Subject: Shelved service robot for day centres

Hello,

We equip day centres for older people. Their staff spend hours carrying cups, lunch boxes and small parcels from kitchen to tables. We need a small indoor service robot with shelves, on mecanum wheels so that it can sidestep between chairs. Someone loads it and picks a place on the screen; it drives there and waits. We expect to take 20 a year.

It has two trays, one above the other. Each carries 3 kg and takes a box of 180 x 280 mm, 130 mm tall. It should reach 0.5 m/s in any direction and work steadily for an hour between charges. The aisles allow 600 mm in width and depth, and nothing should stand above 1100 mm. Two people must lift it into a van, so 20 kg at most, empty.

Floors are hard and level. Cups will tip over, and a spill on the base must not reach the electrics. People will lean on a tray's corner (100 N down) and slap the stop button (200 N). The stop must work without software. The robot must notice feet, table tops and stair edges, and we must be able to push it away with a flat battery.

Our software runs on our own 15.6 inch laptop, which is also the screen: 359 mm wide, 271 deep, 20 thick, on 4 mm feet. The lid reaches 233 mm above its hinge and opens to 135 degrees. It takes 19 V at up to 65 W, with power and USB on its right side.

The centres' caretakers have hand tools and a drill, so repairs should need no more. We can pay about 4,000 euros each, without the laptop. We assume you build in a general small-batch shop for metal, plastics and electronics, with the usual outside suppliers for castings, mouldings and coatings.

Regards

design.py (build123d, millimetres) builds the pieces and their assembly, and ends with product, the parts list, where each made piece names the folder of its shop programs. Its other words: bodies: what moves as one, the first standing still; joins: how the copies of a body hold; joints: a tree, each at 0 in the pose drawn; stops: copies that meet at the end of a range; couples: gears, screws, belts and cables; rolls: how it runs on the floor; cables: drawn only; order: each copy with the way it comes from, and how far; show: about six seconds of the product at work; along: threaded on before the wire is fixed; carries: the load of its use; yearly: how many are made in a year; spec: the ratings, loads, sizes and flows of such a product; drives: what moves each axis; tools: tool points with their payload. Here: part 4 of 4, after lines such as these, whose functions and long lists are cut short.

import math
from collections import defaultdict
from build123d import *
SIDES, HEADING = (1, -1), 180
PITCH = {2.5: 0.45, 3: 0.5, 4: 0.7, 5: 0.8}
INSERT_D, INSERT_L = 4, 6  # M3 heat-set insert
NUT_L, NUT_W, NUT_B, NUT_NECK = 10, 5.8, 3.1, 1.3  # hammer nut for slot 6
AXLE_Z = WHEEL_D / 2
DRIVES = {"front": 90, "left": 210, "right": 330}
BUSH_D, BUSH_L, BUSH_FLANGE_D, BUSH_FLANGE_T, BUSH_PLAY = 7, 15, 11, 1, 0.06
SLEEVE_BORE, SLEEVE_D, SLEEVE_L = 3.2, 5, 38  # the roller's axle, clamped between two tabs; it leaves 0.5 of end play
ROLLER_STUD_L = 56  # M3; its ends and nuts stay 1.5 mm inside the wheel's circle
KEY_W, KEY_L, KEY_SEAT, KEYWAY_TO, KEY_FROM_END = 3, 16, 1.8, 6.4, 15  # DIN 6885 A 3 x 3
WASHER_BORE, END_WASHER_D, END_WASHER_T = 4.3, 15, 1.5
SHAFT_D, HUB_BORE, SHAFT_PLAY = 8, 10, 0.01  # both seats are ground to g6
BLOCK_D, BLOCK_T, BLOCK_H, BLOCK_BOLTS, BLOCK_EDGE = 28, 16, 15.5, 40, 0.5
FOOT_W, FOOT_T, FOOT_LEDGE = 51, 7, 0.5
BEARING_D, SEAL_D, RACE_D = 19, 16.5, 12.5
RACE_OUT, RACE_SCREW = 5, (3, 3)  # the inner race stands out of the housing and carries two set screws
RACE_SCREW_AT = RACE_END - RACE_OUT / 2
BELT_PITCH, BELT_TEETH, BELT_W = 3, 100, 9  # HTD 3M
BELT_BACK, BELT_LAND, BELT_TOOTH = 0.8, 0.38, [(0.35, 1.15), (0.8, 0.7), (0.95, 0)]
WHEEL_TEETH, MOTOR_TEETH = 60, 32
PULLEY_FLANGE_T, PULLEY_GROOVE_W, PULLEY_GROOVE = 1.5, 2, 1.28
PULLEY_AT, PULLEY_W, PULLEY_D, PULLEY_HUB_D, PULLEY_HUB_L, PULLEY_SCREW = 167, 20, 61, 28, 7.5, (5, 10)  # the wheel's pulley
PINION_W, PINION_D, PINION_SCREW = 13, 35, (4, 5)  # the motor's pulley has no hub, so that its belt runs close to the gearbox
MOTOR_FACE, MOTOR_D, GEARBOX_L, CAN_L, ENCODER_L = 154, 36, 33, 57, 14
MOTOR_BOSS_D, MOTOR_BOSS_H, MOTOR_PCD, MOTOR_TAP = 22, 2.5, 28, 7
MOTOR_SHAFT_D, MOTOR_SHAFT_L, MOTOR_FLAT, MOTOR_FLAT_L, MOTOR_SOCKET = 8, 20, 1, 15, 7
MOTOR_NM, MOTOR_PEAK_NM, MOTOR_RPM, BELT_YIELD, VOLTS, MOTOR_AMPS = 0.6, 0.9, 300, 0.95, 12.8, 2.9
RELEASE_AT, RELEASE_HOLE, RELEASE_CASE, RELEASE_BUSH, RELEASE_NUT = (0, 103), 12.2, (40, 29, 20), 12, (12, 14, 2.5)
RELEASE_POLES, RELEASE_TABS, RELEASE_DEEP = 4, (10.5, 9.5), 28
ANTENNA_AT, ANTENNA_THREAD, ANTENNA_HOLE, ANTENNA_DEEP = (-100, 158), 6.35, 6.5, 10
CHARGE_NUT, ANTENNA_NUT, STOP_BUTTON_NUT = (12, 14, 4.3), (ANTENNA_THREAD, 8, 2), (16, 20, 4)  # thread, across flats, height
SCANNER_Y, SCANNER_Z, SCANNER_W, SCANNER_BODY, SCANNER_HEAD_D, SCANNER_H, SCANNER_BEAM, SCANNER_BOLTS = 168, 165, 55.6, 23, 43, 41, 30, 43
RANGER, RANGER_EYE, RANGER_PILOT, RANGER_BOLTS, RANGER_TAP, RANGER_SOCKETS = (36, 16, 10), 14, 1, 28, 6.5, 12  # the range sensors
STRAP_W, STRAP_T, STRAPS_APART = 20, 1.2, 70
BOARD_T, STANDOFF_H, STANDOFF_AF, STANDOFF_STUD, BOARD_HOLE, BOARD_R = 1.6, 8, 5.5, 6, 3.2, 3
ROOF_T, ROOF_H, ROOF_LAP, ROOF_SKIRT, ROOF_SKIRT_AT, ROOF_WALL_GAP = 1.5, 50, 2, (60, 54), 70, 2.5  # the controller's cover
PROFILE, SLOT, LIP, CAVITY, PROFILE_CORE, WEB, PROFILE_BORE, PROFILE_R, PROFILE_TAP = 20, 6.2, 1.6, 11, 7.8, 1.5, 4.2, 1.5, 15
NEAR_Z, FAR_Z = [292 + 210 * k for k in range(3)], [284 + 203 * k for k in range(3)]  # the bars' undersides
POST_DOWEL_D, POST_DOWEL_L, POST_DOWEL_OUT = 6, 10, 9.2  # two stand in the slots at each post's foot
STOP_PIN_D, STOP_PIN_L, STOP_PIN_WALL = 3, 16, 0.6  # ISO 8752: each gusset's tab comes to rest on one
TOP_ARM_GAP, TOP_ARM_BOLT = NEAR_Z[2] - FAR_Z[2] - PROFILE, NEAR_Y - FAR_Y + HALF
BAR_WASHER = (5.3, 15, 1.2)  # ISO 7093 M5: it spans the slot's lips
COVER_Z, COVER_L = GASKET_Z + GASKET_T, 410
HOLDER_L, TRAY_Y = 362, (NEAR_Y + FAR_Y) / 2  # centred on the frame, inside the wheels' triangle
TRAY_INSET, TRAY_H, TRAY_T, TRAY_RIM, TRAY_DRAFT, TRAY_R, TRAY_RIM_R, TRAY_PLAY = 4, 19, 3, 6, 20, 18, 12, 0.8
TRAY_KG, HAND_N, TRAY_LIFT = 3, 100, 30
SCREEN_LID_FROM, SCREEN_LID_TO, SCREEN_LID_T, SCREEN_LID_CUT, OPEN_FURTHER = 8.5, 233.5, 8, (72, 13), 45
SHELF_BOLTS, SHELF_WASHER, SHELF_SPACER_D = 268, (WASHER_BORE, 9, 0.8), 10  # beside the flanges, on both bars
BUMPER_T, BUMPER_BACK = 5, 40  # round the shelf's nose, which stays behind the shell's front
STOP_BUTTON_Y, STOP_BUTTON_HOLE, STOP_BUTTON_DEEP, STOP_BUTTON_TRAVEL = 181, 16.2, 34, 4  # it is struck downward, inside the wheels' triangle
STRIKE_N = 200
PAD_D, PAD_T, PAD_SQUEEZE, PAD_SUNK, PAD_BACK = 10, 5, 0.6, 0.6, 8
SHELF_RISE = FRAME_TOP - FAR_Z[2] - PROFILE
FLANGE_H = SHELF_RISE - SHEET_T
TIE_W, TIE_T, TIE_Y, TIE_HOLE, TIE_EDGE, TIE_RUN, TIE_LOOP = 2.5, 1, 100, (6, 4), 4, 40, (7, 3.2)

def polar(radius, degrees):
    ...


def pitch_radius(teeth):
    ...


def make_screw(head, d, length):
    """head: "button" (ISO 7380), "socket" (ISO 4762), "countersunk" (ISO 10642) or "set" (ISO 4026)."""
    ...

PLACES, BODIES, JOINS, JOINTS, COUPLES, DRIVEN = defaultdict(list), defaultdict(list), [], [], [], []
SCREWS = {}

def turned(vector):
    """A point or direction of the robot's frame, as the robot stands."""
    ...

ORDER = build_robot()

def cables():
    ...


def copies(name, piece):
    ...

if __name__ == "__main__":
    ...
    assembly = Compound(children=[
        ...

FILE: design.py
        *copies("Socket screw M2.5x6", make_screw("socket", 2.5, 6)),  # Socket screw M2.5x6
        *copies("Socket screw M4x20", make_screw("socket", 4, 20)),  # Socket screw M4x20
        *copies("Socket screw M4x55", make_screw("socket", 4, 55)),  # Socket screw M4x55
    ])


def made(name, material, finish):
    return {name: {"folder": name.lower().replace(" ", "_"), "material": material, "finish": finish}}


def bought(name, what, material, finish, grams=None, **more):
    return {name: {"bought": what, "material": material, "finish": finish, **({"grams": grams} if grams else {}), **more}}


def thread(d, start, end, male=False, pitch=None):
    return {"male": male, "d": d, "pitch": pitch or PITCH[d], "from": list(start), "to": list(end)}


def set_screw_threads(d, z, outside, inside):
    return [thread(d, polar(outside, turn) + (0, 0, z), polar(inside, turn) + (0, 0, z)) for turn in (0, 90)]


def pulley(name, teeth, bore, width, screw, screw_z, screw_out, grams):
    return bought(name, f"timing pulley HTD 3M, {teeth} teeth, flanged, {width} wide, bore {bore}", "aluminium", "aluminium", grams, threads=set_screw_threads(screw, screw_z, screw_out, bore / 2))


def panel_fitting(name, nut, what, material, finish, grams, size, pitch, deep):
    """A unit that is held in a panel by its own nut."""
    return {**bought(name, what, material, finish, grams, threads=[thread(size[0], (0, 0, -0.5), (0, 0, -deep), True, pitch)]),
            **bought(nut, f"panel nut {size[0]} x {pitch}", "brass", "nickel", threads=[thread(size[0], (0, 0, 0), (0, 0, -size[2]), False, pitch)])}


def drive_to(ahead):
    """The wheels' angles after that run ahead; each grips only along the roller that is on the floor."""
    return {"roll": ahead, **{f"{name} wheel": round(math.degrees(ahead * (polar(1, angle - 90) - polar(1, angle)).Y / AXLE_Z)) for name, angle in DRIVES.items()}}


SHEET, BAR, EXTRUSION = "aluminium 5052-H32", "aluminium 6061-T6", "aluminium 6063-T6"
GREY, BLACK, ANODISED = "#d5d5d5 plastic", "black plastic", "#202020 anodised"
GEAR_MOTOR = f"planetary gear motor {MOTOR_D} mm, 12 V, {MOTOR_RPM} rpm, {MOTOR_NM} N m, encoder"

LAPTOP_UNIT, STOP_UNIT, SWITCH_UNIT = "15.6 inch laptop with its own battery and torque hinges", "emergency stop button 16 mm, 30 mm head, twist release, 1 NC", "round rocker switch, hole 23, on-off, 16 A 250 V"
BLOCK_UNIT = f"miniature pillow block, shaft {SHAFT_D}, {BLOCK_H} high, foot tapped M4, {BLOCK_BOLTS} apart, sealed self-aligning ball insert"
RELEASE_UNIT = f"toggle switch M12, on-off, {RELEASE_POLES} poles, 10 A 28 V DC"
STANDARDS = {"button": "ISO7380", "socket": "ISO4762", "countersunk": "ISO10642", "set": "ISO4026"}
PIECES = [
    made("Roller", "TPU", "#d5d5d5 rubber"),
    made("Wheel plate", "structural steel S355", "zinc steel"),
    made("Wheel core", "acetal (POM)", BLACK),
    made("Wheel hub", BAR, "aluminium"),
    made("Wheel shaft", "stainless steel 420", "stainless steel"),
    *[made(name, BAR, "aluminium") for name in ("Bottom plate", "Motor plate", "Joining plate")],
    *[made(name, SHEET, "aluminium") for name in ("Motor bracket", "Scanner bracket", "Laptop shelf")],
    *[made(name, "ABS", GREY) for name in ("Long panel", "Slotted panel", "Service panel", "Short panel", "Scanner panel", "Rear lid", "Front lid", "Right lid", "Left lid", "Deck", "Slot hood", "Corner cleat", "Tray")],
    made("Controller cover", "PC", "clear"),
    made("Stop pod", "PA12", "#f0c020 plastic"),
    made("Tipping foot", "PA12", "#f0c020 plastic"),
    *[made(name, EXTRUSION, ANODISED) for name in ("Post", "Near post", "Far post", "Near bar", "Far bar", "Tray bar", "Rail bar", "Tray arm", "Top arm", "Grille rail")],
    *[made(name, BAR, ANODISED) for name in ("Right post cap", "Left post cap", "Lower side plate", "Upper side plate")],
    *[made(name, "PA12", GREY) for name in ("Corner block", "Lower bearer", "Upper bearer", "Vent grille")],
    *[made(name, "PA12", BLACK) for name in ("Laptop clamp", "Clamp jaw", "Battery cradle")],
    made("Lid gasket", "foam", "black rubber"),
    *[made(name, "FR4", "green plastic") for name in ("Controller board", "Driver board")],
    bought("Gearbox", GEAR_MOTOR, "steel", "zinc steel", 152, threads=[thread(3, at.position, at.position + (0, 0, -MOTOR_TAP)) for at in PolarLocations(MOTOR_PCD / 2, 4, 45)]),
    bought("Motor", GEAR_MOTOR, "steel", "zinc steel", 227),
    bought("Encoder", GEAR_MOTOR, "plastic", BLACK, 12),
    bought("Motor shaft", GEAR_MOTOR, "steel", "steel", 11),
    pulley("Wheel pulley", WHEEL_TEETH, SHAFT_D, PULLEY_W, PULLEY_SCREW[0], PULLEY_HUB_L / 2, PULLEY_HUB_D / 2, 145),
    pulley("Motor pulley", MOTOR_TEETH, MOTOR_SHAFT_D, PINION_W, PINION_SCREW[0], PINION_W / 2, pitch_radius(MOTOR_TEETH) - BELT_LAND - PULLEY_GROOVE, 23),
    bought("Belt", f"timing belt round-tooth {BELT_PITCH} mm, {BELT_W} wide, endless, {BELT_PITCH * BELT_TEETH} long, {BELT_TEETH} teeth", "rubber", "black rubber", flexible=True),
    bought("Pillow block", BLOCK_UNIT, "aluminium", "aluminium", threads=[thread(4, (BLOCK_H, s * BLOCK_BOLTS / 2, 0), (BLOCK_H - FOOT_T, s * BLOCK_BOLTS / 2, 0)) for s in SIDES]),
    bought("Block outer race", BLOCK_UNIT, "steel", "steel"),
    bought("Block seals", BLOCK_UNIT, "rubber", "black rubber", 2),
    bought("Block inner race", BLOCK_UNIT, "steel", "steel", threads=set_screw_threads(RACE_SCREW[0], RACE_SCREW_AT, RACE_D / 2, SHAFT_D / 2)),
    bought("Roller bush", f"flanged plain bush {SLEEVE_D} x {BUSH_D} x {BUSH_L}, flange {BUSH_FLANGE_D}, plastic", "plastic", "#50545a plastic"),
    bought("Roller sleeve", f"round spacer M3 x {SLEEVE_L}, bore {SLEEVE_BORE}, outside {SLEEVE_D}, stainless steel", "stainless steel", "stainless steel"),
    bought("End washer", f"large washer {WASHER_BORE} x {END_WASHER_D} x {END_WASHER_T}", "steel", "zinc steel"),
    bought("Arm spacer", f"spacer washer {WASHER_BORE} x {END_WASHER_D} x {TOP_ARM_GAP}", "aluminium", ANODISED),
    bought("Key", f"parallel key DIN6885 A {KEY_W} x {KEY_W} x {KEY_L}", "steel", "steel"),
    {"Roller stud": {"bought": f"ROD M3x{ROLLER_STUD_L}", "finish": "zinc steel"}, "Post dowel": {"bought": f"ISO2338 {POST_DOWEL_D}x{POST_DOWEL_L}"}},
    bought("Stop pin", f"slotted spring pin ISO 8752 {STOP_PIN_D} x {STOP_PIN_L}, heavy duty", "spring steel", "blackened steel"),
    {"Insert": {"bought": f"INSERT M3x{INSERT_L}"}, "Clinch nut": {"bought": "CLINCH M4"}},
    {name: {"bought": f"ISO10511 M{d}", "finish": "zinc steel"} for name, d in (("Roller nut", 3), ("Lock nut", 4))},
    {"Clamp pad": {"bought": f"FOOT {PAD_D}x{PAD_T}"}},
    bought("Bar washer", "large washer {} x {} x {}".format(*BAR_WASHER), "steel", "zinc steel"),
    bought("Cable tie", f"cable tie {TIE_W} wide, drawn tight and cut off", "PA6", BLACK, flexible=True),
    {name: {"bought": f"{STANDARDS[head]} M{d}x{length}", "finish": "zinc steel"} for name, (head, d, length) in SCREWS.items()},
    *[bought(f"Hammer nut M{d}", f"hammer nut for profile 20, slot 6, M{d}, steel", "steel", "zinc steel", threads=[thread(d, (0, 0, NUT_NECK), (0, 0, -NUT_B))]) for d in (3, 4, 5)],
    bought("Gusset", "die-cast corner bracket for profile 20, slot 6", "aluminium", "#d5d5d5 paint"),
    bought("Slot cover", f"slot cover strip for profile 20, slot 6, {COVER_L} long", "PVC", BLACK, flexible=True),
    *[bought(name, f"male-female hexagon standoff M3 x {height} + {STANDOFF_STUD}, {STANDOFF_AF} across flats, {metal}", metal, metal,
             threads=[thread(3, (0, 0, 0), (0, 0, -STANDOFF_STUD), True), thread(3, (0, 0, height), (0, 0, height - STANDOFF_STUD))])
      for name, height, metal in (("Standoff", STANDOFF_H, "brass"), ("Cover standoff", ROOF_H, "aluminium"))],
    bought("Shelf spacer", f"aluminium round spacer M4 x {SHELF_RISE}, plain, outside {SHELF_SPACER_D}", "aluminium", ANODISED),
    {"Shelf washer": {"bought": "ISO7089 M4", "finish": "zinc steel"}},
    bought("Nose bumper", f"self-adhesive sponge rubber strip {FLANGE_H} x {BUMPER_T}, EPDM, cut to length", "rubber", "black rubber", 18),
    bought("Brake resistor", "wirewound resistor in an aluminium case, 6.8 ohm, 50 W on a heat sink", "aluminium", "#c8a030 anodised", 30),
    bought("Brake release body", RELEASE_UNIT, "thermoset plastic", BLACK, 40, threads=[thread(RELEASE_NUT[0], (0, 0, 0.5), (0, 0, RELEASE_BUSH), True, 1)]),
    bought("Brake release lever", RELEASE_UNIT, "brass", "chrome", 5),
    bought("Brake release nut", f"panel nut {RELEASE_NUT[0]} x 1, thin", "brass", "nickel", threads=[thread(RELEASE_NUT[0], (0, 0, 0), (0, 0, -RELEASE_NUT[2]), False, 1)]),
    bought("Range sensor", "time-of-flight range sensor, 8 x 8 zones, 60 x 60 degrees, 3.5 m, 5 V 0.5 W, addressable serial bus", "plastic", BLACK, 8,
           threads=[thread(3, (s * RANGER_BOLTS / 2, 0, 0), (s * RANGER_BOLTS / 2, 0, -RANGER_TAP)) for s in SIDES]),
    bought("Battery", "LiFePO4 battery pack 12.8 V 12 Ah, 20 A, with protection board and thermistor", "plastic", "#2a58a8 plastic", 1250),
    bought("Battery strap", f"hook-and-loop cinch strap, {STRAP_W} wide", "webbing", "black fabric", 6, flexible=True),
    bought("Scanner", "360 degree laser range scanner, 12 m, 5 V 1.2 W, serial", "plastic", BLACK, 110, threads=[thread(2.5, at.position, at.position + (0, 0, 5)) for at in GridLocations(SCANNER_BOLTS, SCANNER_BOLTS, 2, 2)]),
    panel_fitting("Antenna", "Antenna nut", "2.4 GHz elbow stub antenna on an SMA bulkhead socket", "plastic", BLACK, 8, ANTENNA_NUT, 0.7, ANTENNA_DEEP),  # its thread is 1/4-36 UNS
    panel_fitting("Charge socket", "Charge socket nut", "panel socket for a 5.5 x 2.5 barrel plug, M12, two solder tags, 24 V 5 A", "plastic", BLACK, 4, CHARGE_NUT, 1, 14),
    panel_fitting("Stop button body", "Stop button nut", STOP_UNIT, "plastic", BLACK, 4, STOP_BUTTON_NUT, 1, 9.5),
    bought("Stop button head", STOP_UNIT, "plastic", "#c0281e plastic", 8),
    bought("Stop button contacts", STOP_UNIT, "plastic", BLACK, 6),
    bought("Switch body", SWITCH_UNIT, "PA6", BLACK, 5),
    bought("Switch rocker", SWITCH_UNIT, "PA6", BLACK, 2),
    bought("Laptop base", LAPTOP_UNIT, "plastic", GREY, 1800),
    bought("Laptop lid", LAPTOP_UNIT, "plastic", GREY, 280),
    bought("Laptop screen", LAPTOP_UNIT, "LCD panel", "#14181e plastic", 320),
    bought("USB plug", "angled USB-C plug, moulded on its lead", "plastic", BLACK, 4),
    bought("Power plug", "angled barrel plug 5.5 x 1.7, moulded on its lead", "plastic", BLACK, 5),
    bought("Laptop converter", "potted step-up converter, 9 to 16 V in, 19 V 3.4 A out, 65 W, with leads", "aluminium", "aluminium", 110),
]

product = {
    "name": "Service robot on three mecanum wheels",
    "yearly": 20,
    "pieces": {name: entry for entries in PIECES for name, entry in entries.items()},
    "bodies": dict(BODIES),
    "joins": JOINS,
    "joints": JOINTS,
    "stops": [{"joint": "laptop lid", "at": at, "between": ["Laptop lid-1", "Laptop base-1"]} for at in (-90, OPEN_FURTHER)],
    "couples": COUPLES,
    "rolls": {"along": turned((0, 1, 0)), "wheels": []},
    "drives": DRIVEN,
    "tools": [{"on": f"Tray-{k + 1}", "at": turned((0, TRAY_Y, NEAR_Z[k] + PROFILE + TRAY_T)), "payload_kg": TRAY_KG} for k in range(2)],
    "carries": [{"on": [f"Tray-{k + 1}"], "newtons": 10 * TRAY_KG} for k in range(2)],
    # Rails:
    #   battery 12.8 V, 20 A -> 15 A fuse -> main switch (16 A) -> switched 12.8 V; the charge socket reaches the battery through a diode and a 5 A fuse
    #   run 12.8 V, 0.15 A: 0.5 A fuse -> the brake release's fourth pole -> stop button -> the controller's enable transistor, which a plugged-in charger holds off; it feeds all four relays' coils
    #   motor 12.8 V, 9 A: the switched rail through the 16 A relay; it is precharged through the stop button and 47 ohm, and measured, which shows a welded contact
    #   laptop 19 V, 3.4 A: the switched rail through a 7.5 A fuse and the step-up converter
    #   5 V, 2 A: step-down converter on the switched rail, for controller, scanner and the five range sensors
    #   3.3 V, 0.3 A: the controller's regulator, for encoders, current converter, heading sensor and radio
    # Loads and inputs:
    #   each motor (its bridge's limit is set for 0.55 N m at the wheel, and is at most 2.9 A) and its encoder: six-way lead to its driver board, ten-way lead on to the controller, which also brings the bridge's current and fault
    #   brakes: without the run rail, each driver's relay lays its motor across its 6.8 ohm 50 W resistor, through one pole of the brake release: 11 W at 0.52 m/s, 42 W if pushed at 1 m/s
    #   brake release: two wires from each driver and two from the controller; lever up, the wheels run free with no supply and the drives can't start. There is no holding brake, so it parks on level floors
    #   stop button: two yellow wires up the left far post; laptop: USB and 19 V leads up the right far post
    #   scanner: four-way lead to a serial port; it sees 240 degrees at 195 mm, but for a wedge of 6.5 degrees behind each front corner, which the side floor sensors cover
    #   floor sensors: a four-way lead each to the sensor bus; together they watch 180 degrees for stair edges and low obstacles, from 0.2 m beyond the panels
    #   upper sensors: one four-way lead up the left far post, and a link between them; they watch 120 degrees for table tops. The robot travels only where all three kinds see, and stops if one falls silent
    #   antenna: coaxial lead to the radio; heading sensor: on the controller
    "cables": cables(),  # each ends in a plug, keyed but for the antenna's, or on a tag; only the laptop's plugs are drawn
    "order": ORDER,
    "show": [
        {"move": drive_to(500), "seconds": 2.5},
        {"move": {"laptop lid": OPEN_FURTHER - 10}, "seconds": 1},
        {"move": {**drive_to(800), "laptop lid": 0}, "seconds": 2},
        {"move": {"stop button": STOP_BUTTON_TRAVEL}, "seconds": 0.5},
    ],
    "spec": {"size": [498, 519, 1000], "grams": 15200, "volts": VOLTS, "watts": 190,
             "loads": [{"on": f"Corner block-{k}", "newtons": HAND_N, "way": [0, 0, -1]} for k in (1, 5)]  # a hand on each holder's rear corner
             + [{"on": "Stop button body-1", "newtons": STRIKE_N, "way": [0, 0, -1]}]},  # a slap on the stop button
}
